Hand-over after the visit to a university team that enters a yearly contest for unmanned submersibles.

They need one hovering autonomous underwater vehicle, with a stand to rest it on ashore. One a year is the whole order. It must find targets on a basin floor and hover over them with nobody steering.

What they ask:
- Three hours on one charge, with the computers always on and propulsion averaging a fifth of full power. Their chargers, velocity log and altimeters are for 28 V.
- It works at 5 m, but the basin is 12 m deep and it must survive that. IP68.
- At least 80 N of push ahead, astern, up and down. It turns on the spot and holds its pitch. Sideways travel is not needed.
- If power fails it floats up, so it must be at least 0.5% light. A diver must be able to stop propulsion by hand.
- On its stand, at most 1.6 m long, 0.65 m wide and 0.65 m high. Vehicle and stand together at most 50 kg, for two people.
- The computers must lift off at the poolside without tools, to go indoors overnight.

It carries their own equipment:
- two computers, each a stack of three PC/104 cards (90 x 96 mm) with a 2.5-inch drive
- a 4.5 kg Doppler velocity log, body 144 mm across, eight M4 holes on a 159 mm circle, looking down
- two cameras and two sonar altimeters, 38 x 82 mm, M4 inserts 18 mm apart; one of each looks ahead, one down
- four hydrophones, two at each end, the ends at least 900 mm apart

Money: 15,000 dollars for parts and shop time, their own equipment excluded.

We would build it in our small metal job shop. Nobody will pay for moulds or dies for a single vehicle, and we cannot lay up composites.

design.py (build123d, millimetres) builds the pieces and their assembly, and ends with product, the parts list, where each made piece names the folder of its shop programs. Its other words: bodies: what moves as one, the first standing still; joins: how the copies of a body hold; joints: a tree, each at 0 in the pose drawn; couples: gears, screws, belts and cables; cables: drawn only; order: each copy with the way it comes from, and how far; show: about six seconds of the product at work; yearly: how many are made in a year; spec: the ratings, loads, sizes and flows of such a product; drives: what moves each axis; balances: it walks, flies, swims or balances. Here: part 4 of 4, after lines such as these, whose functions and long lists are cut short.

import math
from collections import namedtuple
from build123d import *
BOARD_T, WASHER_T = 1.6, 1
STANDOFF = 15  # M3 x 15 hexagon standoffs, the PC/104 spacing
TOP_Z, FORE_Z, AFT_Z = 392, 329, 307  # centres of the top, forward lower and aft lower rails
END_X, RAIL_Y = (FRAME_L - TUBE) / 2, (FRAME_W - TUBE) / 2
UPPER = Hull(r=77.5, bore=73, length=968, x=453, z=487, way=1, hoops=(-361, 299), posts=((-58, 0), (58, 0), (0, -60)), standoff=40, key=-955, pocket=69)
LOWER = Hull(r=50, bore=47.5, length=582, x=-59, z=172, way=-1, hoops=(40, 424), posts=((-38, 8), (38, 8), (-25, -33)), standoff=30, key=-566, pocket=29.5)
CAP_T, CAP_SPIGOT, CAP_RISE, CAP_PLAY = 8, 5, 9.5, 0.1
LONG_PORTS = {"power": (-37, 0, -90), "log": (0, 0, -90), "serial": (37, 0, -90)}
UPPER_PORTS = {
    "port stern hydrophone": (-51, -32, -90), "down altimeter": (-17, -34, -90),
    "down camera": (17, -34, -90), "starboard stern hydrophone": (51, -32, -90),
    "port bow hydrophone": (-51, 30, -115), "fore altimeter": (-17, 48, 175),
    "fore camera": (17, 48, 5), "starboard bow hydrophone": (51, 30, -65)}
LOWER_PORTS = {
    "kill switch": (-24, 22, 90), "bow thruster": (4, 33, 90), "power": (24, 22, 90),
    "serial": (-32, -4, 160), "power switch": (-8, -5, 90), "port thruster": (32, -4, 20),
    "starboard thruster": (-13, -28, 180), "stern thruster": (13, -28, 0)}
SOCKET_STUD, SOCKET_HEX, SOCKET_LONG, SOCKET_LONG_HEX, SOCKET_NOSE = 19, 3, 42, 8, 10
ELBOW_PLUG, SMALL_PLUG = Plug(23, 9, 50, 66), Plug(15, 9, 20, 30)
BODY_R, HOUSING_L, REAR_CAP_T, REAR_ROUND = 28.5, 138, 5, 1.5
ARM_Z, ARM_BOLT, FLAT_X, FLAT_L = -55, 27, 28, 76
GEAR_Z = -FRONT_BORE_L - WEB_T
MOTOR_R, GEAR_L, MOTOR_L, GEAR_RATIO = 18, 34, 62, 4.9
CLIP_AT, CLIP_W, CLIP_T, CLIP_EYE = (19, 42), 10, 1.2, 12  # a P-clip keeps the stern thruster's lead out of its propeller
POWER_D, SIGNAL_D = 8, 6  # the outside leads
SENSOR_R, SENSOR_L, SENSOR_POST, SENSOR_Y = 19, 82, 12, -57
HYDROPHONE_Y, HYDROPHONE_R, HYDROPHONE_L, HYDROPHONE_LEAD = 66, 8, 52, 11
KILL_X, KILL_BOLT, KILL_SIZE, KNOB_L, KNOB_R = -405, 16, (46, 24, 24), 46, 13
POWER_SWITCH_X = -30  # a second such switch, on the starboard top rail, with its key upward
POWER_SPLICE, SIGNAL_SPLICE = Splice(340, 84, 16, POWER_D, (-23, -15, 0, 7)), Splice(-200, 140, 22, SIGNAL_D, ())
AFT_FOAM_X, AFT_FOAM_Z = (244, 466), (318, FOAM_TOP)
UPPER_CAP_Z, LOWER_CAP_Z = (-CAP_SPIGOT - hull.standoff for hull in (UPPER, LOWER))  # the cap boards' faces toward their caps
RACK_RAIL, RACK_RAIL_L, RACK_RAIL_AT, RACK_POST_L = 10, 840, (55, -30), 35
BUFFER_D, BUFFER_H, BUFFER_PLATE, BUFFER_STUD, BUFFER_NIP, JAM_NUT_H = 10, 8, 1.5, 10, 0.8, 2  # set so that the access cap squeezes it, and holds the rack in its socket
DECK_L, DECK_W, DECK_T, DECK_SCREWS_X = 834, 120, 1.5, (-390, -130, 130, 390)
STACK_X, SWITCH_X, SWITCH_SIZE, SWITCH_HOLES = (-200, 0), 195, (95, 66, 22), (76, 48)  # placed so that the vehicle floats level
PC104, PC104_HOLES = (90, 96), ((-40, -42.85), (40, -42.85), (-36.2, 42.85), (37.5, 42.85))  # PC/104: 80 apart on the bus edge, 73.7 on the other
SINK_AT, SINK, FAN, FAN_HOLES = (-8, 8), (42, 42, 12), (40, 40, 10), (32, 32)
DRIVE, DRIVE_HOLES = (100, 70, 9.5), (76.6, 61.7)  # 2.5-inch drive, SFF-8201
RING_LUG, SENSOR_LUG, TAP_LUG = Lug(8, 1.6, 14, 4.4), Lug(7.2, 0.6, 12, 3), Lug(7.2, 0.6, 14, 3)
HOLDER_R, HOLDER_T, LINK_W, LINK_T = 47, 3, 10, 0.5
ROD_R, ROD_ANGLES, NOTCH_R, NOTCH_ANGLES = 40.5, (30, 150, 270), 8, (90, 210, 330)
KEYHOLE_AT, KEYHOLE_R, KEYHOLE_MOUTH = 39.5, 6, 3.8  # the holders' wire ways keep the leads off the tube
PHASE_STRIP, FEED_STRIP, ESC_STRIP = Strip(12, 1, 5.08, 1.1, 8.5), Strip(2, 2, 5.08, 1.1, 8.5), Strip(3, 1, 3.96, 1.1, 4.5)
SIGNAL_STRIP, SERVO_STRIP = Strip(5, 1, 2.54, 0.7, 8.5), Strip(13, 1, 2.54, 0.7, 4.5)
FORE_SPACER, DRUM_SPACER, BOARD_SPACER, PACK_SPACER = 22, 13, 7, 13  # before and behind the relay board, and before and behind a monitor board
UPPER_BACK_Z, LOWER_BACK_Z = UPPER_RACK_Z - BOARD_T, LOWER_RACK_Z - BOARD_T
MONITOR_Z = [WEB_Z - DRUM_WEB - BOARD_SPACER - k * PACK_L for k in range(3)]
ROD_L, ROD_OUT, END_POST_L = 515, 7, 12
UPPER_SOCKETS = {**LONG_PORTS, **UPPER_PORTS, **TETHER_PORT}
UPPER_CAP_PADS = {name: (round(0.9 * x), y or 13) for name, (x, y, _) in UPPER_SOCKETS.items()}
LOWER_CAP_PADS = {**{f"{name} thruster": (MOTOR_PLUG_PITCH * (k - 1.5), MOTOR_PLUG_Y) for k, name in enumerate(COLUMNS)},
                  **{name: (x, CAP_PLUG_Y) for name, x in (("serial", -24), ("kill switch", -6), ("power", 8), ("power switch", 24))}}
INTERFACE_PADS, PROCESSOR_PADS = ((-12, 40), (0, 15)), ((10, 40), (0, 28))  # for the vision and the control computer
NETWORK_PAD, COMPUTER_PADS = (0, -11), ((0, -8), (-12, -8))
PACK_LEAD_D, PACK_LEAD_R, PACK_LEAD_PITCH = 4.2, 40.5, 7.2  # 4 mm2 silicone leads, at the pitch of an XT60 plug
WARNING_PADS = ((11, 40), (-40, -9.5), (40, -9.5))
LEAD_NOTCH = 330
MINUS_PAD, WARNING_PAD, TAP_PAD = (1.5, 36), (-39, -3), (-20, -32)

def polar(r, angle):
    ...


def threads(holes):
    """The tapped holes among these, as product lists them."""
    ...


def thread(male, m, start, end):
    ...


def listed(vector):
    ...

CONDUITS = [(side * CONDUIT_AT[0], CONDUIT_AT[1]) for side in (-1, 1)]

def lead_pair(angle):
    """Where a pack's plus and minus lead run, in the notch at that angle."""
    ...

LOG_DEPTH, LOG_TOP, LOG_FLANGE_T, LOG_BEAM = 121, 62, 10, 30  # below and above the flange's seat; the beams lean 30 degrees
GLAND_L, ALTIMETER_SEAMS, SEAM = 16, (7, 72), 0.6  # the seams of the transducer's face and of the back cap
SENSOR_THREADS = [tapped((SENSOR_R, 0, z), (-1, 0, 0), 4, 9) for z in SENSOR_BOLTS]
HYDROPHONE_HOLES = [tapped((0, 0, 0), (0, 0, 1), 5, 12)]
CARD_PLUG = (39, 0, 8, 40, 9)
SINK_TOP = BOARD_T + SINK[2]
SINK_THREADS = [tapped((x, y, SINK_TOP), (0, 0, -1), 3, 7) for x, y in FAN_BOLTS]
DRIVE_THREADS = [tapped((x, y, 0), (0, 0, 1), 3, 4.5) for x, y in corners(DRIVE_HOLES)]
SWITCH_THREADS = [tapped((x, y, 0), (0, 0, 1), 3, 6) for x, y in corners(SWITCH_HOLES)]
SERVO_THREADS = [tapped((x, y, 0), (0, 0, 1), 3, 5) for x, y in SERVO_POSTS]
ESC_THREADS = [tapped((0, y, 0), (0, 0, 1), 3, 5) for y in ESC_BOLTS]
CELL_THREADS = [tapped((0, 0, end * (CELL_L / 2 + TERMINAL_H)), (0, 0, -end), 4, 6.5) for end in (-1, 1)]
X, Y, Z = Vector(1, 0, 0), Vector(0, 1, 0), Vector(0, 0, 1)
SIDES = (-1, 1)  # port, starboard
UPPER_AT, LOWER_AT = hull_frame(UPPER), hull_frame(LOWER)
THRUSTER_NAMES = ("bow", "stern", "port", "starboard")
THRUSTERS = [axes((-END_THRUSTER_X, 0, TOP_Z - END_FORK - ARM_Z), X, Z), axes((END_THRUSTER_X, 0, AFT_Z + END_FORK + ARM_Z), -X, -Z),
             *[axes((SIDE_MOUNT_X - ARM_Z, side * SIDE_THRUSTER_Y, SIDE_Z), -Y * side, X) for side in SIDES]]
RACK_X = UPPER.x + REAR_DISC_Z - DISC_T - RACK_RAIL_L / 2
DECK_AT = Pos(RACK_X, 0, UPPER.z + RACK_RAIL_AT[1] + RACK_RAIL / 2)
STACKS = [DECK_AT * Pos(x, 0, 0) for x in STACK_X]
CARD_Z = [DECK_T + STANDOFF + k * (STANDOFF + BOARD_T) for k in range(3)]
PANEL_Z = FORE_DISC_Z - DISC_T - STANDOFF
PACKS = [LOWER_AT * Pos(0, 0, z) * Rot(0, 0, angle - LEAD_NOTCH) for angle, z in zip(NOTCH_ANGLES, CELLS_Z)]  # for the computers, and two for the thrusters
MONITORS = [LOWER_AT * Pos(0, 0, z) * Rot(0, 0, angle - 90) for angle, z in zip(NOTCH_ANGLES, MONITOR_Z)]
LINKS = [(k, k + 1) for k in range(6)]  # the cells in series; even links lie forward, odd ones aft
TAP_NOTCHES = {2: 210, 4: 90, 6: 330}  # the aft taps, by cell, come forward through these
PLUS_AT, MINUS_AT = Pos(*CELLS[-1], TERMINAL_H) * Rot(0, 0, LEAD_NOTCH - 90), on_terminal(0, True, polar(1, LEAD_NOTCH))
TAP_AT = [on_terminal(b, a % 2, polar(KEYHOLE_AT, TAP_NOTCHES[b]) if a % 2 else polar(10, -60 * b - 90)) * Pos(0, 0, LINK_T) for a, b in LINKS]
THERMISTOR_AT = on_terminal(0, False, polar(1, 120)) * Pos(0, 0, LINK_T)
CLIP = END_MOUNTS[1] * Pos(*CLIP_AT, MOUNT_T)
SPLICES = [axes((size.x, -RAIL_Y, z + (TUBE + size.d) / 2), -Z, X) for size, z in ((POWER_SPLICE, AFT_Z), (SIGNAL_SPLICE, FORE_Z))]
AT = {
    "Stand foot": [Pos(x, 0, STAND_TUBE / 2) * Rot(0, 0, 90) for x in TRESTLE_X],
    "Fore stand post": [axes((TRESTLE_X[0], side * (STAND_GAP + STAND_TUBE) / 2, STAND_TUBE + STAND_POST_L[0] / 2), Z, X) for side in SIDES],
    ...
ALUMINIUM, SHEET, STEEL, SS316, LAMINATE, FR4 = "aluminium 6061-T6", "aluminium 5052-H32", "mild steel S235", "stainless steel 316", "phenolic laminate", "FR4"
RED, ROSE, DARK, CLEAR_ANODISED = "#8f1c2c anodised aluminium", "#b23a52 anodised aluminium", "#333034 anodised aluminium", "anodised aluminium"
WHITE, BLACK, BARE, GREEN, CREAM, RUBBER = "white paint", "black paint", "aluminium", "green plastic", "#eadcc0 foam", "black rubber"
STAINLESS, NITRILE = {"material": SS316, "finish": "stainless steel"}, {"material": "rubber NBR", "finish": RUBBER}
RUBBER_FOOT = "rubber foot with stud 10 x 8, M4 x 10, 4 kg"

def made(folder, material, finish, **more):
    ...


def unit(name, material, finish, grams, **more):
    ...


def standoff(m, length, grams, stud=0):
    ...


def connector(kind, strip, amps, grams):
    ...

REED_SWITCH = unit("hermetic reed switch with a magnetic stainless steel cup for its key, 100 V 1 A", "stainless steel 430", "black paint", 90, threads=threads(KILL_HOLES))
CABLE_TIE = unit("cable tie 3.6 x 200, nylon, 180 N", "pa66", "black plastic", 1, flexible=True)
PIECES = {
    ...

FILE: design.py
    "Upper mate socket": unit("blind-mate board socket, 2 x 25 at 2.54, 3 A a pin", "PBT", "black plastic", 9),
    "Lower mate socket": unit("blind-mate power board socket, 2 x 12 at 5.08, 15 A a pin", "PBT", "black plastic", 17),
    "Upper mate plug": unit("blind-mate board plug, 2 x 25 at 2.54, 3 A a pin", "PBT", "black plastic", 8),
    "Lower mate plug": unit("blind-mate power board plug, 2 x 12 at 5.08, 15 A a pin, one row with stack-through tails", "PBT", "black plastic", 16),
    "Upper rack board": made("upper_rack_board", FR4, GREEN),
    "Lower rack board": made("lower_rack_board", FR4, GREEN),
    "Rack disc": made("rack_disc", ALUMINIUM, BARE),
    "Rack rail": made("rack_rail", ALUMINIUM, BARE),
    "Rail screw": {"bought": "ISO4762 M4x10", **STAINLESS},
    "Rack post": standoff(4, RACK_POST_L, 12.7, stud=8),
    "Buffer nut": {"bought": "ISO4035 M4", **STAINLESS},
    "Buffer stud": unit(RUBBER_FOOT, "steel", "zinc steel", 1.42, threads=[thread(True, 4, (0, 0, 0), (0, 0, BUFFER_STUD))]),
    "Buffer": unit(RUBBER_FOOT, "rubber", RUBBER, 0.52),
    "Conduit": made("conduit", "PVC", "grey plastic"),
    "Disc standoff": standoff(3, STANDOFF, 3.34, stud=6),
    "Disc nut": {"bought": "ISO4032 M3", **STAINLESS},
    "Board screw": {"bought": "ISO7380 M3x6", **STAINLESS},
    "Panel board": made("panel_board", FR4, GREEN),
    "Rack deck": made("rack_deck", SHEET, BARE),
    "Deck screw": {"bought": "ISO7380 M3x8", **STAINLESS},
    "Drive tray": made("drive_tray", SHEET, BARE),
    "Hard drive": unit("2.5-inch hard drive, 40 GB, 5 V 2.5 W", "aluminium", "steel", 100, threads=threads(DRIVE_THREADS)),
    "Drive screw": {"bought": "ISO7380 M3x4", **STAINLESS},
    "Tray screw": {"bought": "ISO7380 M3x8", **STAINLESS},
    "Stack foot": standoff(3, STANDOFF, 2.64),
    "Stack standoff": standoff(3, STANDOFF, 3.34, stud=6),
    "Stack screw": {"bought": "ISO7380 M3x6", **STAINLESS},
    "Supply card": unit("PC/104 power supply card, 6 to 40 V in, 5 V and 12 V out, 50 W", "FR4", GREEN, 165),
    "Interface card": unit("PC/104 video capture, serial, timer and digital input and output card, inputs to 32 V, 5 V 2 W", "FR4", GREEN, 80),
    "Processor card": unit("PC/104 processor card with heat sink, 4 USB ports, Ethernet, VGA and PS/2, 5 V 12 W", "FR4", GREEN, 150, threads=threads(SINK_THREADS)),
    "Fan": unit("axial fan 40 x 40 x 10, 5 V 0.6 W, 11 m3/h", "PBT", "black plastic", 14),
    "Fan screw": {"bought": "ISO7380 M3x16", **STAINLESS},
    "Network switch": unit("Ethernet switch, 5 ports, 9 to 36 V 3 W", "steel", "dark blue paint", 170, threads=threads(SWITCH_THREADS)),
    "Switch screw": {"bought": "ISO7380 M3x6", **STAINLESS},
    "Tie rod": {"bought": f"ROD M4x{ROD_L}", **STAINLESS},
    "Rod nut": {"bought": "ISO10511 M4", **STAINLESS},
    "Rack handle": made("rack_handle", "PA12", "white plastic"),
    "Rod post": standoff(4, END_POST_L, 3),
    "Fore spacer": unit("round spacer M4 x 22, bore 4.3, outside 8, nylon", "pa6", "white nylon", 0.9),
    "Drum spacer": unit("round spacer M4 x 13, bore 4.3, outside 8, nylon", "pa6", "white nylon", 0.5),
    "Board spacer": unit("round spacer M4 x 7, bore 4.3, outside 8, nylon", "pa6", "white nylon", 0.3),
    "Pack spacer": unit("round spacer M4 x 13, bore 4.3, outside 8, nylon", "pa6", "white nylon", 0.5),
    "Controller drum": made("controller_drum", ALUMINIUM, CLEAR_ANODISED),
    "Speed controller": unit("sensorless brushless speed controller module with pins, 50 V 15 A, free-wheeling, with stall cut-out and current limit, set to 8 A", "FR4", "blue plastic", 14,
                             threads=threads(ESC_THREADS)),
    "Controller screw": {"bought": "ISO7380 M3x6", **STAINLESS},
    "Servo board": unit("programmable servo controller board, isolated serial port, 4 pulse and 4 latched 5 V logic outputs, 7 to 50 V 0.3 W", "FR4", GREEN, 8,
                        threads=threads(SERVO_THREADS)),
    "Servo socket": connector("socket strip", SERVO_STRIP, 3, 1),
    "Servo screw": {"bought": "ISO7380 M3x6", **STAINLESS},
    "Kill relay": unit("power relay with solder pins, normally open, 30 V 45 A, coil 24 V 1.6 W", "PBT", "black plastic", 21),
    "Feed header": connector("stacking header", FEED_STRIP, 15, 1),
    "Signal header": connector("stacking header", SIGNAL_STRIP, 3, 0.5),
    "Relay board": made("relay_board", FR4, GREEN),
    "Phase socket": connector("socket strip", PHASE_STRIP, 15, 5),
    "Feed socket": connector("socket strip", FEED_STRIP, 15, 1.7),
    "Signal socket": connector("socket strip", SIGNAL_STRIP, 3, 0.5),
    "Controller socket": connector("surface-mount socket strip", ESC_STRIP, 11, 0.5),
    "Monitor board": made("monitor_board", FR4, GREEN),
    "Cell holder": made("cell_holder", "acetal (POM)", "white plastic"),
    "Cell": unit("lithium-ion cell 30 x 125, 3.7 V 9 Ah, 36 A, sleeved, with M4 screw terminals", "steel", "#2f5fa8 plastic", 225, threads=threads(CELL_THREADS)),
    "Pack sleeve": made("pack_sleeve", LAMINATE, "brown plastic"),
    "Cell link": made("cell_link", "copper", "copper"),
    "Plus strap": made("plus_strap", "copper", "copper"),
    "Ring terminal": unit("bare ring terminal 4 mm2, M4", "copper, tinned", "tin", 1.4),
    "Tap terminal": unit("ring terminal 0.25 mm2, M4, with a 1 A fuse in its sleeve", "copper, tinned", "tin", 0.7),
    "Thermistor": unit("NTC thermistor 10k, insulated, in a ring lug for M4", "copper, tinned", "tin", 0.6),
    "Terminal screw": {"bought": "ISO7380 M4x6", **STAINLESS},
    "Log plate": made("log_plate", ALUMINIUM, DARK),
    "Velocity log": unit("Doppler velocity log, four beams, with compass and pressure sensor, 20 to 50 V 8 W", "aluminium", "gloss black paint", 4500),
    "Log screw": {"bought": "ISO4762 M4x16", **STAINLESS},
    "Log strap": made("log_strap", SHEET, RED),
    "Strap screw": {"bought": "ISO7380 M5x12", **STAINLESS},
    "Strap washer": {"bought": "ISO7089 M5", **STAINLESS},
    "Strap bolt": {"bought": "ISO7380 M5x35", **STAINLESS},
    "Strap nut": {"bought": "ISO7040 M5", **STAINLESS},
    "Sensor bar": made("sensor_bar", ALUMINIUM, CLEAR_ANODISED),
    "Bar bolt": {"bought": "ISO7380 M5x40", **STAINLESS},
    "Bar nut": {"bought": "ISO7040 M5", **STAINLESS},
    "Altimeter post": made("altimeter_post", ALUMINIUM, CLEAR_ANODISED),
    "Camera post": made("camera_post", ALUMINIUM, CLEAR_ANODISED),
    "Post screw": {"bought": "ISO7380 M5x20", **STAINLESS},
    "Bow bracket": made("bow_bracket", ALUMINIUM, RED),
    "Bracket bolt": {"bought": "ISO7380 M5x40", **STAINLESS},
    "Bracket nut": {"bought": "ISO7040 M5", **STAINLESS},
    "Altimeter": unit("sonar altimeter 38 x 82, with M4 inserts, 20 to 30 V 2 W", "PVC", "#3a3d3c plastic", 220, threads=threads(SENSOR_THREADS)),
    "Camera": unit("underwater video camera 38 x 82, with M4 inserts, 12 V 1.5 W", "aluminium", "black paint", 240, threads=threads(SENSOR_THREADS)),
    "Sensor screw": {"bought": "ISO7380 M4x20", **STAINLESS},
    "Power splice": unit("poured cable splice kit 16 x 84, for an 8 mm lead", "rubber", RUBBER, 10),
    "Signal splice": unit("poured cable splice kit 22 x 140, for a 6 mm lead", "rubber", RUBBER, 42),
    "Rail tie": CABLE_TIE,
    "Splice tie": CABLE_TIE,
    "Cable tie": CABLE_TIE,
    "Hydrophone": unit("hydrophone with amplifier and digitiser, USB, 5 V 0.5 W", "rubber CR", RUBBER, 30, threads=threads(HYDROPHONE_HOLES)),
    "Hydrophone screw": {"bought": "ISO7380 M5x30", **STAINLESS},
    "Kill switch": REED_SWITCH,
    "Power switch": REED_SWITCH,
    "Kill switch screw": {"bought": "ISO7380 M5x30", **STAINLESS},
    "Kill knob": made("kill_knob", "PVC", "#e8231c plastic"),
    "Power key": made("kill_knob", "PVC", "black plastic"),
    "Magnet": {"bought": "MAGNET 10x3"},
    "Bow foam": made("bow_foam", "foam", CREAM),  # all six blocks are rigid closed-cell PVC foam of 60 kg/m3, which water does not crush
    "Arch foam": made("arch_foam", "foam", CREAM),
    "Mid foam": made("mid_foam", "foam", CREAM),
    "Aft foam": made("aft_foam", "foam", CREAM),
    "Belly foam": made("belly_foam", "foam", CREAM),
    "Stern foam": made("stern_foam", "foam", "#f4f2ec foam"),
    "Bow pad": made("bow_pad", "rubber CR", "#34332f rubber"),
    "Short pad": made("short_pad", "rubber CR", "#34332f rubber"),
    "Long pad": made("long_pad", "rubber CR", "#34332f rubber"),
}


def named(name, k=0, parts=1):
    """The copies of a piece; or, if they fall into that many equal parts, those of part k."""
    count = len(AT[name]) // parts
    return [f"{name}-{n + 1}" for n in range(k * count, (k + 1) * count)]

def pairs(first, second, how):
    """Joins the copies of two lists; those of the shorter one serve several in turn."""
    count = max(len(first), len(second))
    return [[first[n * len(first) // count], second[n * len(second) // count], how] for n in range(count)]


def place_of(copy):
    name, _, number = copy.rpartition("-")
    return AT[name][int(number) - 1]


def way_of(place, way):
    return (place * Pos(way)).position - place.position


# ================================================================ joins
TOP_RAILS = ["Top rail-1", "Starboard top rail-1"]


def frame_welds(k):
    """TIG welds of the frame's port (0) or starboard (1) side, with 5356 filler, which takes the dye."""
    top, aft, bow, fore = TOP_RAILS[k], f"Aft rail-{k + 1}", f"Bow post-{k + 1}", ("Port fore rail-1", "Starboard fore rail-1")[k]
    posts = named("Post", k, 2)
    seams = [(post, rail) for post in posts for rail in (top, aft)] + [(bow, top), (fore, bow), (fore, posts[0])]
    seams += [(member, top) for member in ("Cross member-1", "Cross member-2", *named("Top end member"))]
    seams += [("Cross member-3", aft), ("Stern end member-1", aft), ("Bow end member-1", bow), (f"Corner ring-{k + 1}", bow), (f"Corner ring-{k + 3}", aft)]
    return [[a, b, "weld"] for a, b in seams]


# Screws, studs and sockets that have no lock nut go in with medium thread locker, those of the access caps with anti-seize; the cells' screws come with a nylon patch.
STAND_POSTS = named("Fore stand post") + named("Aft stand post")
HULL_PLUGS = [*named("Hull plug")[:len(UPPER_PORTS)], "Blanking plug-1", *named("Hull plug")[len(UPPER_PORTS):]]
TIED = ["Altimeter-1", "Camera-1", "Altimeter-2", "Camera-2"]
ON_RACK_BOARD = ["Kill relay-1", "Servo socket-1", *named("Feed header"), *named("Signal header")]
ON_RELAY_BOARD = [copy for strip in ("Phase", "Feed", "Signal", "Controller") for copy in named(f"{strip} socket")]
JOINS = [
    *frame_welds(0), *frame_welds(1),
    *pairs(STAND_POSTS, named("Stand foot"), "weld"), *pairs(named("Stand ledge"), STAND_POSTS, "weld"),
    *pairs(["Port fore rail-1", "Starboard fore rail-1", *named("Aft rail")], named("Stand ledge"), "rests"),
    *pairs(named("Upper collar") + named("Lower collar"), ["Upper tube-1", "Lower tube-1"], "glue"),
    ["Upper key-1", "Upper tube-1", "glue"], ["Lower key-1", "Lower tube-1", "glue"],
    *[join for half in ("hoop", "saddle") for join in pairs(named(f"Upper {half}") + named(f"Lower {half}"), ["Upper tube-1", "Lower tube-1"], "clamp")],
    # The pins slide in freely, and lock by their balls until the button is pressed
    *pairs(named("Lock pin"), named("Upper saddle") + named("Lower saddle"), "snap"),
    *pairs(named("Lock pin"), 2 * TOP_RAILS + 2 * named("Aft rail"), "snap"),
    *pairs(named("Bearing inner ring"), named("Shaft"), "press"),
    *pairs(named("Lip seal"), named("Nose"), "press"), *pairs(named("Circlip"), named("Nose"), "snap"),
    # The rubber plugs are pushed on and pulled off by hand
    *pairs(named("Thruster plug"), named("Thruster socket"), "press"), *pairs(HULL_PLUGS, named("Hull socket"), "press"),
    *pairs(named("Long socket plug"), named("Long socket"), "press"),
    *[[f"{hull} mate {half}-1", f"{hull} {board} board-1", "solder"] for hull in ("Upper", "Lower") for half, board in (("socket", "cap"), ("plug", "rack"))],
    *[[conduit, plate, "glue"] for conduit in named("Conduit") for plate in named("Rack disc")],
    *pairs(ON_RACK_BOARD, ["Lower rack board-1"], "solder"), *pairs(ON_RELAY_BOARD, ["Relay board-1"], "solder"), *pairs(named("Plus strap"), named("Monitor board"), "solder"),
    *pairs(["Splice tie-1"], ["Power splice-1", "Aft rail-1"], "tie"), *pairs(["Rail tie-1"], ["Signal splice-1", "Port fore rail-1"], "tie"),
    *pairs(named("Cable tie"), TIED, "tie"), *pairs(named("Cable tie"), ["Altimeter post-1", "Camera post-1", *named("Bow bracket")], "tie"),
    *pairs(named("Magnet"), ["Kill knob-1", "Power key-1"], "glue"), *pairs(named("Magnet"), ["Kill switch-1", "Power switch-1"], "magnet"),
    *[[f"{block} foam-1", rail, "glue"] for block in ("Bow", "Arch", "Mid", "Aft") for rail in TOP_RAILS],
    *[[f"{block} foam-1", rail, "glue"] for block in ("Belly", "Stern") for rail in named("Aft rail")],
    ["Bow pad-1", "Bow foam-1", "glue"], ["Short pad-1", "Aft foam-1", "glue"], ["Long pad-1", "Aft foam-1", "glue"],
]


# ================================================================ order of assembly
def put(things, way=None, travel=40):
    return [{"put": things, "from": listed(way), "travel": travel} if way is not None else {"put": things}]


def fit(things, way=Z, travel=45):
    """Steps for copies that each come from that side of their own axes."""
    ways = {}
    for copy in things:
        ways.setdefault(tuple(listed(way_of(place_of(copy), way))), []).append(copy)
    return [step for towards, alike in ways.items() for step in put(alike, towards, travel)]


def group(name, *steps):
    return [{"group": name, "steps": [step for some in steps for step in some]}]


def thruster_steps(k):
    name, ahead = THRUSTER_NAMES[k], way_of(THRUSTERS[k], Z)

    def own(*pieces):
        return [copy for piece in pieces for copy in named(piece, k, 4)]

    rings, bearings = own("Thruster O-ring"), list(zip(own("Bearing inner ring"), own("Bearing outer ring")))
    return [
        *group(f"{name} motor", put(own("Gearhead case", "Gearhead carrier", "Motor stator", "Motor rotor")), fit(own("Coupling")), fit(own("Set screw"))),
        *group(f"{name} rear cap", put(own("Rear cap")), fit(rings[:1]), fit(rings[1:2]), fit(own("Thruster socket")), fit(own("Thruster socket nut"))),
        *group(f"{name} shaft", put(own("Shaft")), put(list(bearings[0]), -ahead), fit(own("Bearing spacer"), Z, 95), put(list(bearings[1]), ahead, 95)),
        *group(f"{name} nose", put(own("Nose")), put([f"@{name} shaft"], -ahead, 130), fit(own("Circlip"), -Z), fit(own("Lip seal"), Z, 70), fit(rings[2:], -Z)),
        *group(f"{name} thruster", put(own("Housing")), put([f"@{name} motor"], -ahead, 160), fit(own("Motor screw")),
               put([f"@{name} rear cap"], -ahead), fit(own("Rear cap screw")), put([f"@{name} nose"], ahead), fit(own("Nose screw"), Z, 110),
               fit(own("Strut"), Z, 20), fit(own("Drive collar"), Z, 60), fit(own("Drive pin")), fit(own("Propeller")), fit(own("Propeller nut")),
               fit(own("Shroud"), Z, 80), fit(own("Strut screw"), Z, 20), fit([(named("End arm") + named("Side arm"))[k]], X), fit(own("Arm screw"), Z, 90)),
    ]


def side_steps(k):
    return group(f"{THRUSTER_NAMES[k + 2]} side", put(named("Aft rail", k, 2)), put(named("Post", k, 2), Z), put([("Port fore rail-1", "Starboard fore rail-1")[k]], -X),
                 put(named("Bow post", k, 2), -X), put([TOP_RAILS[k]], Z))


def buffer_steps(part):
    """Lock nuts and buffers, on the posts at a rack's access end."""
    buffers = zip(named("Buffer stud")[part], named("Buffer")[part], named("Buffer nut")[part])
    steps = []
    for stud, foot, nut in buffers:
        steps += group(foot.lower(), put([stud, foot]), fit([nut], -Z)) + put([f"@{foot.lower()}"], way_of(place_of(nut), Z), 20)
    return steps


def upper_rack_steps():
    steps = [put(["Rack deck-1"]), fit(["Network switch-1"]), fit(named("Switch screw"))]
    for k in range(2):
        cards = [named(card, k, 2) for card in ("Supply card", "Interface card", "Processor card")]
        steps += [put([f"@drive {k + 1}"], -Z), fit(named("Stack foot", k, 2)), fit(named("Tray screw", k, 2)), fit(cards[0]), fit(named("Stack standoff", 2 * k, 4)),
                  fit(cards[1]), fit(named("Stack standoff", 2 * k + 1, 4)), fit(cards[2]), fit(named("Stack screw", k, 2)),
                  fit(named("Fan", k, 2)), fit(named("Fan screw", k, 2))]
    return [
        *[step for k in range(2) for step in group(f"drive {k + 1}", put(named("Drive tray", k, 2)), fit(named("Hard drive", k, 2)), fit(named("Drive screw", k, 2)))],
        *group("upper rack board", put(["Upper rack board-1"]), fit(["Upper mate plug-1"])),
        *[step for k in range(2) for step in group(f"disc {k + 1}", put(named("Rack disc", k, 2)), fit(named("Disc standoff", k, 2)), fit(named("Disc nut", k, 2)))],
        *group("upper rack", *steps, put(named("Rack rail"), -Z), fit(named("Deck screw")), put(["@disc 1"], X), fit(named("Rail screw")), put(["@disc 2"], -X),
               fit(named("Rack post")), put(named("Conduit"), -X, 900), put(["@upper rack board"], X), fit(["Panel board-1"]), fit(named("Board screw")),
               buffer_steps(slice(2))),
    ]


def pack_steps(k):
    """Strap and leads are soldered to the monitor board dead, on the bench. Then the minus is screwed down, the plus through the board, the taps plugged in, and last the fuse."""
    def own(piece):
        return named(piece, k, 3)

    holders, (*screws, minus, plus) = own("Cell holder"), own("Terminal screw")
    return [
        *group(f"monitor {k + 1}", put(own("Monitor board")), fit(own("Plus strap"), -Z)),
        *group(f"pack {k + 1}", put(holders[:1]), put(own("Cell"), X), put(own("Pack sleeve"), X), put(holders[1:], X),
               *[fit(own(piece)) for piece in ("Cell link", "Tap terminal", "Thermistor")], fit(screws),
               fit(own("Pack spacer")), put([f"@monitor {k + 1}"], -X), fit(own("Ring terminal")), fit([minus]), fit([plus])),
    ]


def lower_rack_steps():
    """With the packs unplugged and the three rod nuts off, the power section pulls apart, board by board."""
    stack = [named("Fore spacer"), ["@relay board"], named("Drum spacer"), ["@controllers"], *[things for k in range(3) for things in (named("Board spacer", k, 3), [f"@pack {k + 1}"])]]
    return [
        *[step for k in range(3) for step in pack_steps(k)],
        *group("controllers", put(["Controller drum-1"]), fit(named("Speed controller")), fit(named("Controller screw"))),
        *group("relay board", put(["Relay board-1"]), fit(ON_RELAY_BOARD)),
        *group("lower rack", put(["Lower rack board-1"]), fit(["Lower mate plug-1"]), fit(ON_RACK_BOARD), fit(["Servo board-1"]), fit(named("Servo screw")),
               put(named("Tie rod"), X), fit(named("Rod nut")), *[put(things, X, ROD_L) for things in stack],
               fit(["Rack handle-1"]), fit(named("Rod post")), buffer_steps(slice(2, None))),
    ]


def hull_steps(k, hull, name, on_connector_cap, on_access_cap):
    out, low, seals = X * hull.way, name.lower(), named(f"{name} seal")
    return [
        *group(f"{low} cap board", put([f"{name} cap board-1"]), fit([f"{name} mate socket-1"])),
        *group(f"{low} cap", put([f"{name} connector cap-1"]), fit(seals[:1], -Z), *on_connector_cap, fit(named(f"{name} cap standoff")), put([f"@{low} cap board"], -out),
               fit(named("Guide pin", k, 2), -Z)),
        *group(f"{low} access cap", put([f"{name} access cap-1"]), fit(seals[1:], -Z), *on_access_cap),
        *group(f"{low} hull", put([f"{name} tube-1"]), fit(named(f"{name} collar"), Z, 60),
               fit(named(f"{name} saddle"), -Y), fit(named(f"{name} hoop"), Y, 170), fit(named("Hoop screw", k, 2), Z, 170),
               put([f"@{low} cap"], out, 90), fit(named("Cap screw", 2 * k, 4)), put([f"{name} key-1"], -out, hull.length),
               put([f"@{low} rack"], -out, hull.length), put([f"@{low} access cap"], -out), fit(named("Cap screw", 2 * k + 1, 4))),
    ]


def valve_steps(k):
    return [fit(named("Relief valve", k, 2)), fit(named("Valve nut", k, 2))]


def sensor_steps(k):
    return [fit(TIED[k:k + 1], -X), fit(named("Sensor screw", k, 4)), [{"put": named("Cable tie", k, 4), "in_place": "tied"}]]


SOCKETS, SOCKET_NUTS, UPPER_COUNT = named("Long socket") + named("Hull socket"), named("Hull socket nut"), len(UPPER_SOCKETS)
ORDER = [
    *[step for k in range(2) for step in group(f"trestle {k + 1}", put(named("Stand foot", k, 2)), put(STAND_POSTS[2 * k:2 * k + 2], Z), put(named("Stand ledge", k, 2), Z))],
    *side_steps(0), *side_steps(1),
    *group("frame", put(["@port side"]), put(named("Cross member") + named("Top end member") + ["Bow end member-1", "Stern end member-1"], Y),
           put(["@starboard side"], Y), put(named("Corner ring"), -Z)),
    *[step for k in range(4) for step in thruster_steps(k)],
    *upper_rack_steps(), *lower_rack_steps(),
    *hull_steps(0, UPPER, "Upper", [fit(SOCKETS[:UPPER_COUNT], Z, 70), fit(SOCKET_NUTS[:UPPER_COUNT])],
                [*valve_steps(0), fit(["Sight glass-1", "Sight glass pane-1"])]),
    *hull_steps(1, LOWER, "Lower", [fit(SOCKETS[UPPER_COUNT:], Z, 70), fit(SOCKET_NUTS[UPPER_COUNT:])], valve_steps(1)),
    *group("log", put(["Log plate-1"]), fit(["Velocity log-1"], Z, 140), fit(named("Log screw"), Z, 90), put(named("Log strap"), -Z, 90), fit(named("Strap screw"))),
    *[step for k, post in enumerate(("Altimeter post", "Camera post")) for step in group(
        f"sensor bar {k + 1}", put(named("Sensor bar", k, 2)), fit(named(post), -Z), fit(named("Post screw", k, 2)), *sensor_steps(k))],
    *[step for k in range(2) for step in group(f"bow bracket {k + 1}", put(named("Bow bracket", k, 2)), *sensor_steps(k + 2))],
    *group("kill knob", put(["Kill knob-1"]), fit(["Magnet-1"])), *group("power key", put(["Power key-1"]), fit(["Magnet-2"])),
    *group("vehicle", put(["@frame"]),
           put(["Arch foam-1", "Mid foam-1"], Z, 90), fit(named("End mount") + named("Side mount")), fit(named("Mount bolt")), fit(named("Mount nut"), Z, 15),
           put(["@bow bracket 1", "@bow bracket 2"], -X, 45), fit(named("Bracket bolt")), fit(named("Bracket nut"), Z, 15),
           fit(named("Hydrophone"), X), fit(named("Hydrophone screw")),
           fit(["Kill switch-1", "Power switch-1"], Y), fit(named("Kill switch screw")), put(["@kill knob"], -Z), put(["@power key"], Z),
           put(["@log"], -Z, 110), fit(named("Strap washer"), Z, 10), fit(named("Strap bolt")), fit(named("Strap nut"), Z, 12),
           put(["@sensor bar 1", "@sensor bar 2"], -Z), fit(named("Bar bolt")), fit(named("Bar nut"), Z, 15),
           put(["Belly foam-1", "Stern foam-1"], -Z, 60), put(["Bow foam-1", "Aft foam-1"], Z, 110), put(["Bow pad-1", "Short pad-1", "Long pad-1"], Z),
           *[put([f"@{name} thruster"], way_of(place, -X), 60) for name, place in zip(THRUSTER_NAMES, THRUSTERS)], fit(named("Fork screw")),
           fit(["Lead clip-1"], Z, 10), fit(["Clip screw-1"], Z, 12),
           [{"put": ["Power splice-1", "Signal splice-1"], "in_place": "poured"}, {"put": ["Rail tie-1", "Splice tie-1"], "in_place": "tied"}],
           put(["@lower hull"], -Z, 120), fit(named("Lock pin", 1, 2)), put(["@upper hull"], Z, 120), fit(named("Lock pin", 0, 2)),
           fit(HULL_PLUGS, Z, 14), fit(named("Long socket plug"), Z, 14), fit(named("Thruster plug"), Z, 20)),
    *group("stand", put(["Stand beam-1"]), put(named("Beam sleeve", 0, 2), -X), put(named("Beam sleeve", 1, 2), X), put(["@trestle 1"], -X), put(["@trestle 2"], X),
           fit(named("Beam bolt")), fit(named("Beam nut"))),
    *put(["@stand"]), *put(["@vehicle"], Z, 260),
]


# ================================================================ electrics
# Packs: 7 cells, 28 V 9 Ah (29.4 V full). Each monitor board has a 35 A blade fuse at the plus terminal, which pulls out at its rim, then a switch that also acts as an ideal diode.
#   So no pack feeds another, and a pack with an empty cell (2.4 V) cuts itself off, down to about 0.1 mA. Each of the seven taps has a 1 A fuse, ahead of the blade fuse.
#   A standby line (1k, so 30 mA at most) passes the switch by, and feeds the warnings and the power switch.
#   With the rack drawn out, a balancing charger plugs into the board's rim: 2 A through a 3 A fuse and a switch that any full cell (4.3 V) opens.
# Thruster rail: packs 2 and 3, 28 V 18 Ah; 24 A with all four motors at full power, 32 A at their limits. Either pack bears that alone: 36 A cells, 4 mm2 leads, XT60 plugs.
#   It passes the 45 A kill relay. Behind that, two suppressors hold what the motors give back under 40 V; controllers and servo board bear 50 V.
#   The relay's coil is fed from the switched computer rail, through the kill switch: a pulled knob or key, a broken lead or the master switch stops all four thrusters.
#   Each motor (6 A, 8 A peak): 10 A fuse in a holder, speed controller with its limit set to 8 A, 8 A reversing relay, blind-mate boards, MR30 plug, 3 x 1 mm2 lead. No brake, no encoder.
#   The servo board (0.5 A fuse) takes the serial line from the upper hull, and answers on another. Four pulse outputs set the controllers; four steady ones hold
#   the reversing relays. It changes a relay only after that controller has stood at zero for half a second, and starts with all at zero.
#   Without its serial line it stops the motors, and the vehicle floats up.
# Computer rail: pack 1 alone, 4 A fuse; main transistor on the lower cap board, power lead, master switch and one switch a computer on the panel board; 63 W, so 3.2 hours on 200 Wh.
#   It draws 2.3 A at 28 V, and 2.9 A at the low warning (21.6 V).
#   The main transistor conducts while the key sits in the power switch outside, so the vehicle is closed and tested dead, with the panel's switches on.
#   A leak (a probe at the bottom of each cap board) or the control computer's shut-down output latches it off, until the key is pulled and put back.
#   The rail feeds the network switch, the velocity log, the altimeters, the kill relay's coil and the two supply cards.
# 5 V and 12 V rails: the supply cards, 50 W each; processor and interface cards, fans, drives, hydrophones (5 V) and cameras (12 V).
#   Every sensor has its own lead to the upper cap. Cameras, log and altimeters go on to an interface card, the hydrophones to the control processor's USB ports.
# The control computer reads four lines: low (a cell at 3.08 V: it ends the run, halts both computers and shuts the rail down), empty (a thruster pack has cut itself off),
#   leak, and the kill switch, whose closing starts the mission. While the key is in, low and empty of any pack light lamps behind the sight glass, even with both rails dead.
#   The tether port reaches the network switch.
def cable(d, *points, frame=Location(), finish=RUBBER):
    """A lead along straights between these points, bent at each to a radius of 3.4 diameters."""
    points = [(frame * Pos(Vector(p))).position for p in points]
    ways = [(b - a).normalized() for a, b in zip(points, points[1:])]
    run = [(points[0], ways[0])]
    for corner, before, after in zip(points[1:-1], ways, ways[1:]):
        half, r = math.radians(before.get_angle(after)) / 2, 3.4 * d
        reach, middle = r * math.tan(half), corner + (after - before).normalized() * r * (1 / math.cos(half) - 1)
        run += [(corner - before * reach, before), *[(middle, (before + after).normalized())] * (half > 0.4), (corner + after * reach, after)]
    run.append((points[-1], ways[-1]))
    return {"d": d, "finish": finish, "through": [["vehicle", listed(point), listed(way)] for point, way in run]}


def tail(copy, size, straight):
    """Where the lead leaves a plug, and a point that far on."""
    return [(place_of(copy) * Pos(size.tail + run, 0, size.height)).position for run in (0, straight)]


def gland(copy, at, way, straight):
    return [(place_of(copy) * Pos(Vector(at) + way * run)).position for run in (straight, 0)]


def upper_tail(port, straight):
    if port in LONG_PORTS:
        return tail(f"Long socket plug-{list(LONG_PORTS).index(port) + 1}", ELBOW_PLUG, straight)
    return tail(f"Hull plug-{list(UPPER_PORTS).index(port) + 1}", SMALL_PLUG, straight)


def lower_tail(port, straight):
    return tail(f"Hull plug-{len(UPPER_PORTS) + list(LOWER_PORTS).index(port) + 1}", SMALL_PLUG, straight)


LANE_Z, HIGH_Z = 325, 356  # the leads lie under the foam, and pass over the velocity log
RAIL_LANE_Z, RAIL_LANE_X = SPLICES[0].position.Z, (410, 282)  # three of them lie on the lower rails, beside the aft foam
LOWER_PLUG_X = LOWER.x - CAP_T - SOCKET_HEX - SMALL_PLUG.height
SENSOR_GLAND, HYDROPHONE_GLAND, SWITCH_GLAND = (0, 0, SENSOR_L + GLAND_L), (HYDROPHONE_R + 4, 0, HYDROPHONE_LEAD), (0, 0, KILL_SIZE[2] / 2 + 6)


def forward(y, start=488):
    """From behind the aft foam, along the frame, and over the velocity log."""
    return [(start, y, LANE_Z), (-20, y, LANE_Z), (-100, y, HIGH_Z)]


def on_rail(y, inner, rise=0):
    """Forward along a lower rail, and in under the aft foam to that lane."""
    return [*[(x, y, RAIL_LANE_Z + rise) for x in RAIL_LANE_X], (AFT_FOAM_X[0] + 10, inner, LANE_Z)]


def bow_hydrophone_lead(k):
    """That to port lies above the stern thruster's lead, and is spliced on the fore rail."""
    side = SIDES[k]
    spliced = [(SPLICES[1] * Pos(0, 0, end * (SIGNAL_SPLICE.length / 2 + 8))).position for end in (1, -1)] if side < 0 else []
    return cable(SIGNAL_D, *upper_tail(f"{THRUSTER_NAMES[k + 2]} bow hydrophone", 24), (476, side * 68, 410), (482, side * 68, 378), (462, side * 91, 345),
                 *on_rail(side * RAIL_Y, side * 68, 12.5 if side < 0 else -4), *forward(side * 66)[1:], *spliced, (-320, side * 66, HIGH_Z),
                 *gland(f"Hydrophone-{k + 1}", HYDROPHONE_GLAND, X, 140))


def side_thruster_lead(k, start):
    side = SIDES[k]
    return cable(POWER_D, *start, (LOWER_PLUG_X, side * 64, 268), (-45, side * 47, 335), (89, side * 14, 335), (89, side * 62, 335), (89, side * 96, 358),
                 *tail(f"Thruster plug-{k + 3}", ELBOW_PLUG, 18)[::-1])


OUTSIDE_CABLES = [
    cable(POWER_D, *lower_tail("bow thruster", 30), (LOWER_PLUG_X, -12, 366), (-340, -8, 366), (-415, 0, FORE_Z), (-520, 0, FORE_Z), *tail("Thruster plug-1", ELBOW_PLUG, 30)[::-1]),
    cable(POWER_D, *lower_tail("stern thruster", 40), (-92, -84, 215), (-72, -66, 280), (-14, -56, 400), (90, -60, 400), (134, -57, LANE_Z),
          *on_rail(-RAIL_Y, -57)[::-1], (470, -RAIL_Y, 330), (530, -45, 345), *[(CLIP * Pos(CLIP_EYE, y, POWER_D / 2 + CLIP_T)).position for y in (70, -22)], (543, -31, 505),
          *tail("Thruster plug-2", ELBOW_PLUG, 28)[::-1]),
    side_thruster_lead(0, lower_tail("port thruster", 28)),
    side_thruster_lead(1, [*lower_tail("starboard thruster", 40), (-92, 84, 215)]),
    cable(SIGNAL_D, *lower_tail("kill switch", 30), (LOWER_PLUG_X, 30, 368), (-310, 45, 368), *gland("Kill switch-1", SWITCH_GLAND, Z, 24)),
    cable(SIGNAL_D, *lower_tail("power switch", 62), (POWER_SWITCH_X, 50, 280), *gland("Power switch-1", SWITCH_GLAND, Z, 94)),
    cable(POWER_D, *lower_tail("power", 25), (LOWER_PLUG_X, -22, LANE_Z), (512, -22, LANE_Z), *upper_tail("power", 30)[::-1]),
    cable(POWER_D, *lower_tail("serial", 32), (-70, 50, 262), (-65, 22, LANE_Z), (512, 22, LANE_Z), *upper_tail("serial", 30)[::-1]),
    cable(POWER_D, *upper_tail("log", 98), (-30, 0, LANE_Z), *gland("Velocity log-1", (40, 0, LOG_TOP + 7), X, 50)),
    cable(SIGNAL_D, *upper_tail("down altimeter", 15), *forward(-8), (-300, -22, HIGH_Z), *gland("Altimeter-1", SENSOR_GLAND, Z, 112)),
    cable(SIGNAL_D, *upper_tail("down camera", 15), *forward(8), (-260, 17, HIGH_Z), *gland("Camera-1", SENSOR_GLAND, Z, 62)),
    cable(SIGNAL_D, *upper_tail("fore altimeter", 36), (476, -88, 450), (494, -27, 405), *forward(-14.5, 498), (-300, -34, HIGH_Z), (-410, -36, FORE_Z), (-520, -48, FORE_Z),
          (-522, -56, 270), *gland("Altimeter-2", SENSOR_GLAND, Z, 62)),
    cable(SIGNAL_D, *upper_tail("fore camera", 36), (476, 88, 450), (494, 27, 405), *forward(14.5, 498), (-300, 30, HIGH_Z), (-410, 36, FORE_Z), (-508, 48, FORE_Z),
          *gland("Camera-2", SENSOR_GLAND, Z, 50)),
    bow_hydrophone_lead(0), bow_hydrophone_lead(1),
    *[cable(SIGNAL_D, *upper_tail(f"{name} stern hydrophone", 15), *gland(f"Hydrophone-{k + 3}", HYDROPHONE_GLAND, X, 38)) for k, name in enumerate(THRUSTER_NAMES[2:])],
]

WIRE, RIBBON, PHASES = "red plastic", "grey plastic", "yellow plastic"
DECK_FORE, DECK_AFT = UPPER.x + PANEL_Z - RACK_X, UPPER.x + UPPER_BACK_Z - RACK_X  # the two boards, from the deck's middle
DECK_Y = RACK_RAIL_AT[1] + RACK_RAIL / 2
CARD_END, CARD_SOCKET = PC104[0] / 2, CARD_PLUG[0] + CARD_PLUG[2] / 2
SUPPLY_Z, INTERFACE_Z, PROCESSOR_Z = CARD_Z[0] + 1, CARD_Z[1] + 6, CARD_Z[2] + 6
STUD_END = CAP_T - SOCKET_STUD


def from_board(end, pad):
    """A lead's first stretch off the panel board or the upper rack board."""
    return [(end - math.copysign(run, end), pad[0], pad[1] - DECK_Y) for run in (0, 30)]


def beside_stack(k, y, z):
    return [(STACK_X[k] - 58, y, z), (STACK_X[k] + 58, y, z)]


def phase_lead(frame):
    """From the motor to its socket, in a loop that lets the rear cap come off."""
    motor, socket, radii = GEAR_Z - GEAR_L - MOTOR_L, SOCKET_STUD - HOUSING_L - REAR_CAP_T, (12, 13, 13, 12, 9, 3)
    return cable(1.8, *[(*polar(r, 55 * k), motor + (socket - motor) * k / 5) for k, r in enumerate(radii)], frame=frame, finish=PHASES)


def lug_end(place, size):
    return (place * Pos(size.reach, 0, size.barrel / 2)).position


def pigtail(port):
    """From an upper socket to its plug on the cap board, in a loop that lets the board be held aside while it is plugged."""
    x, y, _ = UPPER_SOCKETS[port]
    loop = [Vector(x, y, STUD_END - 5 - 3 * n) + Vector(polar(11, 60 * n)) for n in range(7)]
    return cable(2.5, (x, y, STUD_END), *loop, (*UPPER_CAP_PADS[port], UPPER_CAP_Z), frame=UPPER_AT, finish=WIRE)


def lower_pigtail(port):
    """Likewise on the lower cap, in a flat loop round the axis. The thrusters' plugs lie on the board, the others stand."""
    (x, y, _), pad, level = LOWER_PORTS[port], LOWER_CAP_PADS[port], STUD_END - (8 if "thruster" in port else 7)
    plug = [(pad[0], pad[1] - run, LOWER_CAP_Z + 3) for run in (35, 2)] if "thruster" in port else [(*pad, level), (*pad, LOWER_CAP_Z)]
    start, end, way = math.atan2(y, x), math.atan2(plug[0][1], pad[0]), math.copysign(1, pad[0])
    sweep, r = way * ((way * (end - start) - math.pi) % math.tau + math.pi), 13 + 1.5 * list(LOWER_PORTS).index(port)
    loop = [(*polar(r, math.degrees(start + sweep * k / 5)), level) for k in range(1, 5)]
    return cable(2, (x, y, STUD_END), (x, y, level), *loop, *plug, frame=LOWER_AT, finish=WIRE)


def pack_leads(k):
    """From the cells to the monitor board; and from its other face, forward through the notches, to their plugs on the rack board."""
    def on_board(place, below=0):
        return (Rot(0, 0, LEAD_NOTCH - 90) * Pos(*place, HOLDER_T + PACK_SPACER - below)).position

    minus, mouth, ahead = lug_end(MINUS_AT, RING_LUG), on_board([0.7 * v for v in TAP_PAD], 4), LOWER_BACK_Z - MONITOR_Z[k]
    leads = [cable(PACK_LEAD_D, minus, (*polar(KEYHOLE_AT + 3.5, LEAD_NOTCH), minus.Z), on_board(MINUS_PAD), frame=PACKS[k]),
             cable(1.2, lug_end(THERMISTOR_AT, SENSOR_LUG), mouth, on_board(TAP_PAD), frame=PACKS[k])]
    for (_, cell), lug in zip(LINKS, TAP_AT):
        start = lug_end(lug, TAP_LUG)
        notch = [(*polar(KEYHOLE_AT - 3, TAP_NOTCHES[cell] + 4), z) for z in (start.Z, mouth.Z)] if cell in TAP_NOTCHES else []
        leads.append(cable(1.2, start, *notch, mouth, on_board(TAP_PAD), frame=PACKS[k], finish=RIBBON))
    for (x, y), finish in zip(lead_pair(NOTCH_ANGLES[0]), (WIRE, RUBBER)):
        if k:
            leads.append(cable(PACK_LEAD_D, (x, y, 0), (x, y, ahead), frame=MONITORS[k], finish=finish))
        else:  # 1.5 mm2, bowed, so that its plug can be drawn
            leads.append(cable(2.4, (x, y, 0), (x, y, 4), (3 * x, y, 15), (x / 2, y, 26), (x / 2, y, ahead), frame=MONITORS[k], finish=finish))
    lane, plug = (0, KEYHOLE_AT - 1), MONITORS[k].inverse() * LOWER_AT * Pos(*WARNING_PADS[k], LOWER_BACK_Z)
    run = [(*WARNING_PAD, 0), (WARNING_PAD[0] + 3, WARNING_PAD[1] + 3, 1), (*lane, 1), (*lane, ahead - 34), (plug * Pos(0, 0, -20)).position, plug.position]
    return leads + [cable(1.2, *run, frame=MONITORS[k], finish=RIBBON)]


def to_card(k, y, z):
    """The last stretch to a card of stack k."""
    return [(STACK_X[k] + 70, y, z), (STACK_X[k] + CARD_SOCKET, y, z)]

INSIDE_CABLES = [
    *[phase_lead(place * Rot(0, 0, 120 * k)) for place in THRUSTERS for k in range(3)],
    *[pigtail(port) for port in UPPER_SOCKETS],
    *[lower_pigtail(port) for port in LOWER_PORTS],
    # Upper rack: supply and console lines through the conduits, then switched supply, sensor lines, consoles and USB, network, drives and fans.
    *[cable(6, (x, y, UPPER_BACK_Z - plug), (x, y, PANEL_Z), frame=UPPER_AT, finish=finish) for (x, y), plug, finish in zip(CONDUITS, (7, 0), (WIRE, RIBBON))],
    cable(4, from_board(DECK_FORE, COMPUTER_PADS[0])[0], (STACK_X[0] - CARD_END, 0, SUPPLY_Z), frame=DECK_AT, finish=WIRE),
    cable(4, *from_board(DECK_FORE, COMPUTER_PADS[1]), *beside_stack(0, -55, SUPPLY_Z), (STACK_X[1] - 75, 0, SUPPLY_Z), (STACK_X[1] - CARD_END, 0, SUPPLY_Z), frame=DECK_AT, finish=WIRE),
    cable(4, from_board(DECK_AFT, NETWORK_PAD)[0], (DECK_AFT - 16, 0, 22), (SWITCH_X + SWITCH_SIZE[0] / 2, 0, 12), frame=DECK_AT, finish=WIRE),
    cable(4, *from_board(DECK_AFT, INTERFACE_PADS[0]), (SWITCH_X, -28, INTERFACE_Z), *beside_stack(1, -56, INTERFACE_Z)[::-1], *to_card(0, 0, INTERFACE_Z), frame=DECK_AT, finish=RIBBON),
    cable(5, from_board(DECK_AFT, INTERFACE_PADS[1])[0], *to_card(1, 0, INTERFACE_Z), frame=DECK_AT, finish=RIBBON),
    cable(4, *from_board(DECK_AFT, PROCESSOR_PADS[0]), (SWITCH_X, 28, PROCESSOR_Z), *beside_stack(1, 55, PROCESSOR_Z)[::-1], *to_card(0, 1, PROCESSOR_Z), frame=DECK_AT, finish=RIBBON),
    cable(5, from_board(DECK_AFT, PROCESSOR_PADS[1])[0], *to_card(1, 1, PROCESSOR_Z), frame=DECK_AT, finish=RIBBON),
    cable(4, (SWITCH_X - SWITCH_SIZE[0] / 2, -10, 12), (SWITCH_X - 70, -10, 12), *to_card(1, -10, PROCESSOR_Z), frame=DECK_AT, finish="blue plastic"),
    cable(4, (SWITCH_X - SWITCH_SIZE[0] / 2, -24, 12), (SWITCH_X - 70, -24, 12), *beside_stack(1, -55, 28)[::-1], *to_card(0, -10, PROCESSOR_Z), frame=DECK_AT, finish="blue plastic"),
    *[cable(3, (CARD_SOCKET, 12, PROCESSOR_Z), (100, 12, PROCESSOR_Z), (100, 12, -7), (DRIVE[0] / 2, 12, -7), frame=stack, finish=RIBBON) for stack in STACKS],
    *[cable(1.5, (SINK_AT[0] + FAN[0] / 2, -4, CARD_Z[2] + SINK_TOP + 6), (CARD_PLUG[0], -4, CARD_Z[2] + SINK_TOP + 6), (CARD_PLUG[0], -4, CARD_Z[2] + BOARD_T + CARD_PLUG[4]),
            frame=stack, finish=WIRE) for stack in STACKS],
    cable(2, (DECK_AFT, -30, 9), (DECK_AFT - 11, -17, 20), (DECK_L / 2 - 9, -17, 20), (DECK_L / 2 - 22, -30, DECK_T), frame=DECK_AT, finish="green plastic"),  # bonds the deck to the circuit's ground
    *[lead for k in range(3) for lead in pack_leads(k)],
]
CABLES = OUTSIDE_CABLES + INSIDE_CABLES


# ================================================================ axes
TURNING = ("Gearhead carrier", "Coupling", "Set screw", "Shaft", "Bearing inner ring", "Drive collar", "Drive pin", "Propeller", "Propeller nut")
PROP_RPM, PROP_TORQUE, PEAK_TORQUE = 1800, 0.7, 0.9  # 6 A at 28 V; the peak is the controller's limit of 8 A
PEAK_THRUST = 65  # N, at the peak torque; at 1800 rpm the propeller gives 49 N for 0.68 N m (KT 0.30, KQ 0.036)
BODIES, JOINTS, COUPLES, DRIVES = {"vehicle": []}, [], [], []
for k, (name, place) in enumerate(zip(THRUSTER_NAMES, THRUSTERS)):
    line = {"type": "hinge", "on": "vehicle", "axis": listed(way_of(place, Z))}
    BODIES[f"{name} propeller"] = [copy for piece in TURNING for copy in named(piece, k, 4)]
    BODIES[f"{name} rotor"] = named("Motor rotor", k, 4)
    JOINTS.append({"name": f"{name} thruster", "moves": f"{name} propeller", "at": listed(place.position), **line})
    JOINTS.append({"name": f"{name} motor", "moves": f"{name} rotor", "at": listed((place * Pos(0, 0, ARM_Z)).position), **line})
    COUPLES.append({"follows": f"{name} motor", "drive": f"{name} thruster", "ratio": GEAR_RATIO, "between": [f"Motor rotor-{k + 1}", f"Gearhead carrier-{k + 1}"], "unit": True})
    DRIVES.append({"joint": f"{name} thruster", "by": [f"Motor stator-{k + 1}", f"Motor rotor-{k + 1}"], "rated": PROP_TORQUE, "peak": PEAK_TORQUE, "speed": 6 * PROP_RPM})

product = {
    "name": "Twin-hull hovering autonomous underwater vehicle",
    "yearly": 1,
    "pieces": PIECES,
    "bodies": BODIES,
    "joins": JOINS,
    "joints": JOINTS,
    "couples": COUPLES,
    "drives": DRIVES,
    "balances": True,  # it swims; the stand stays ashore
    "cables": CABLES,
    "order": ORDER,
    "show": [
        {"move": {"bow thruster": -720, "stern thruster": 720}, "seconds": 1.5},
        {"move": {"bow thruster": -1080, "stern thruster": 1080, "port thruster": -1080, "starboard thruster": -1080}, "seconds": 1.5},
        {"move": {"port thruster": -1800, "starboard thruster": -360}, "seconds": 1.5},
        {"move": {"bow thruster": 0, "stern thruster": 0}, "seconds": 1.5},
    ],
    "spec": {"grams": 41000, "volts": 28, "ip": 68, "run_hours": 3,
             "loads": [{"on": f"Housing-{k + 1}", "newtons": PEAK_THRUST, "way": listed(way_of(THRUSTERS[k], -Z))} for k in (0, 2)]},  # an end and a side thruster
}
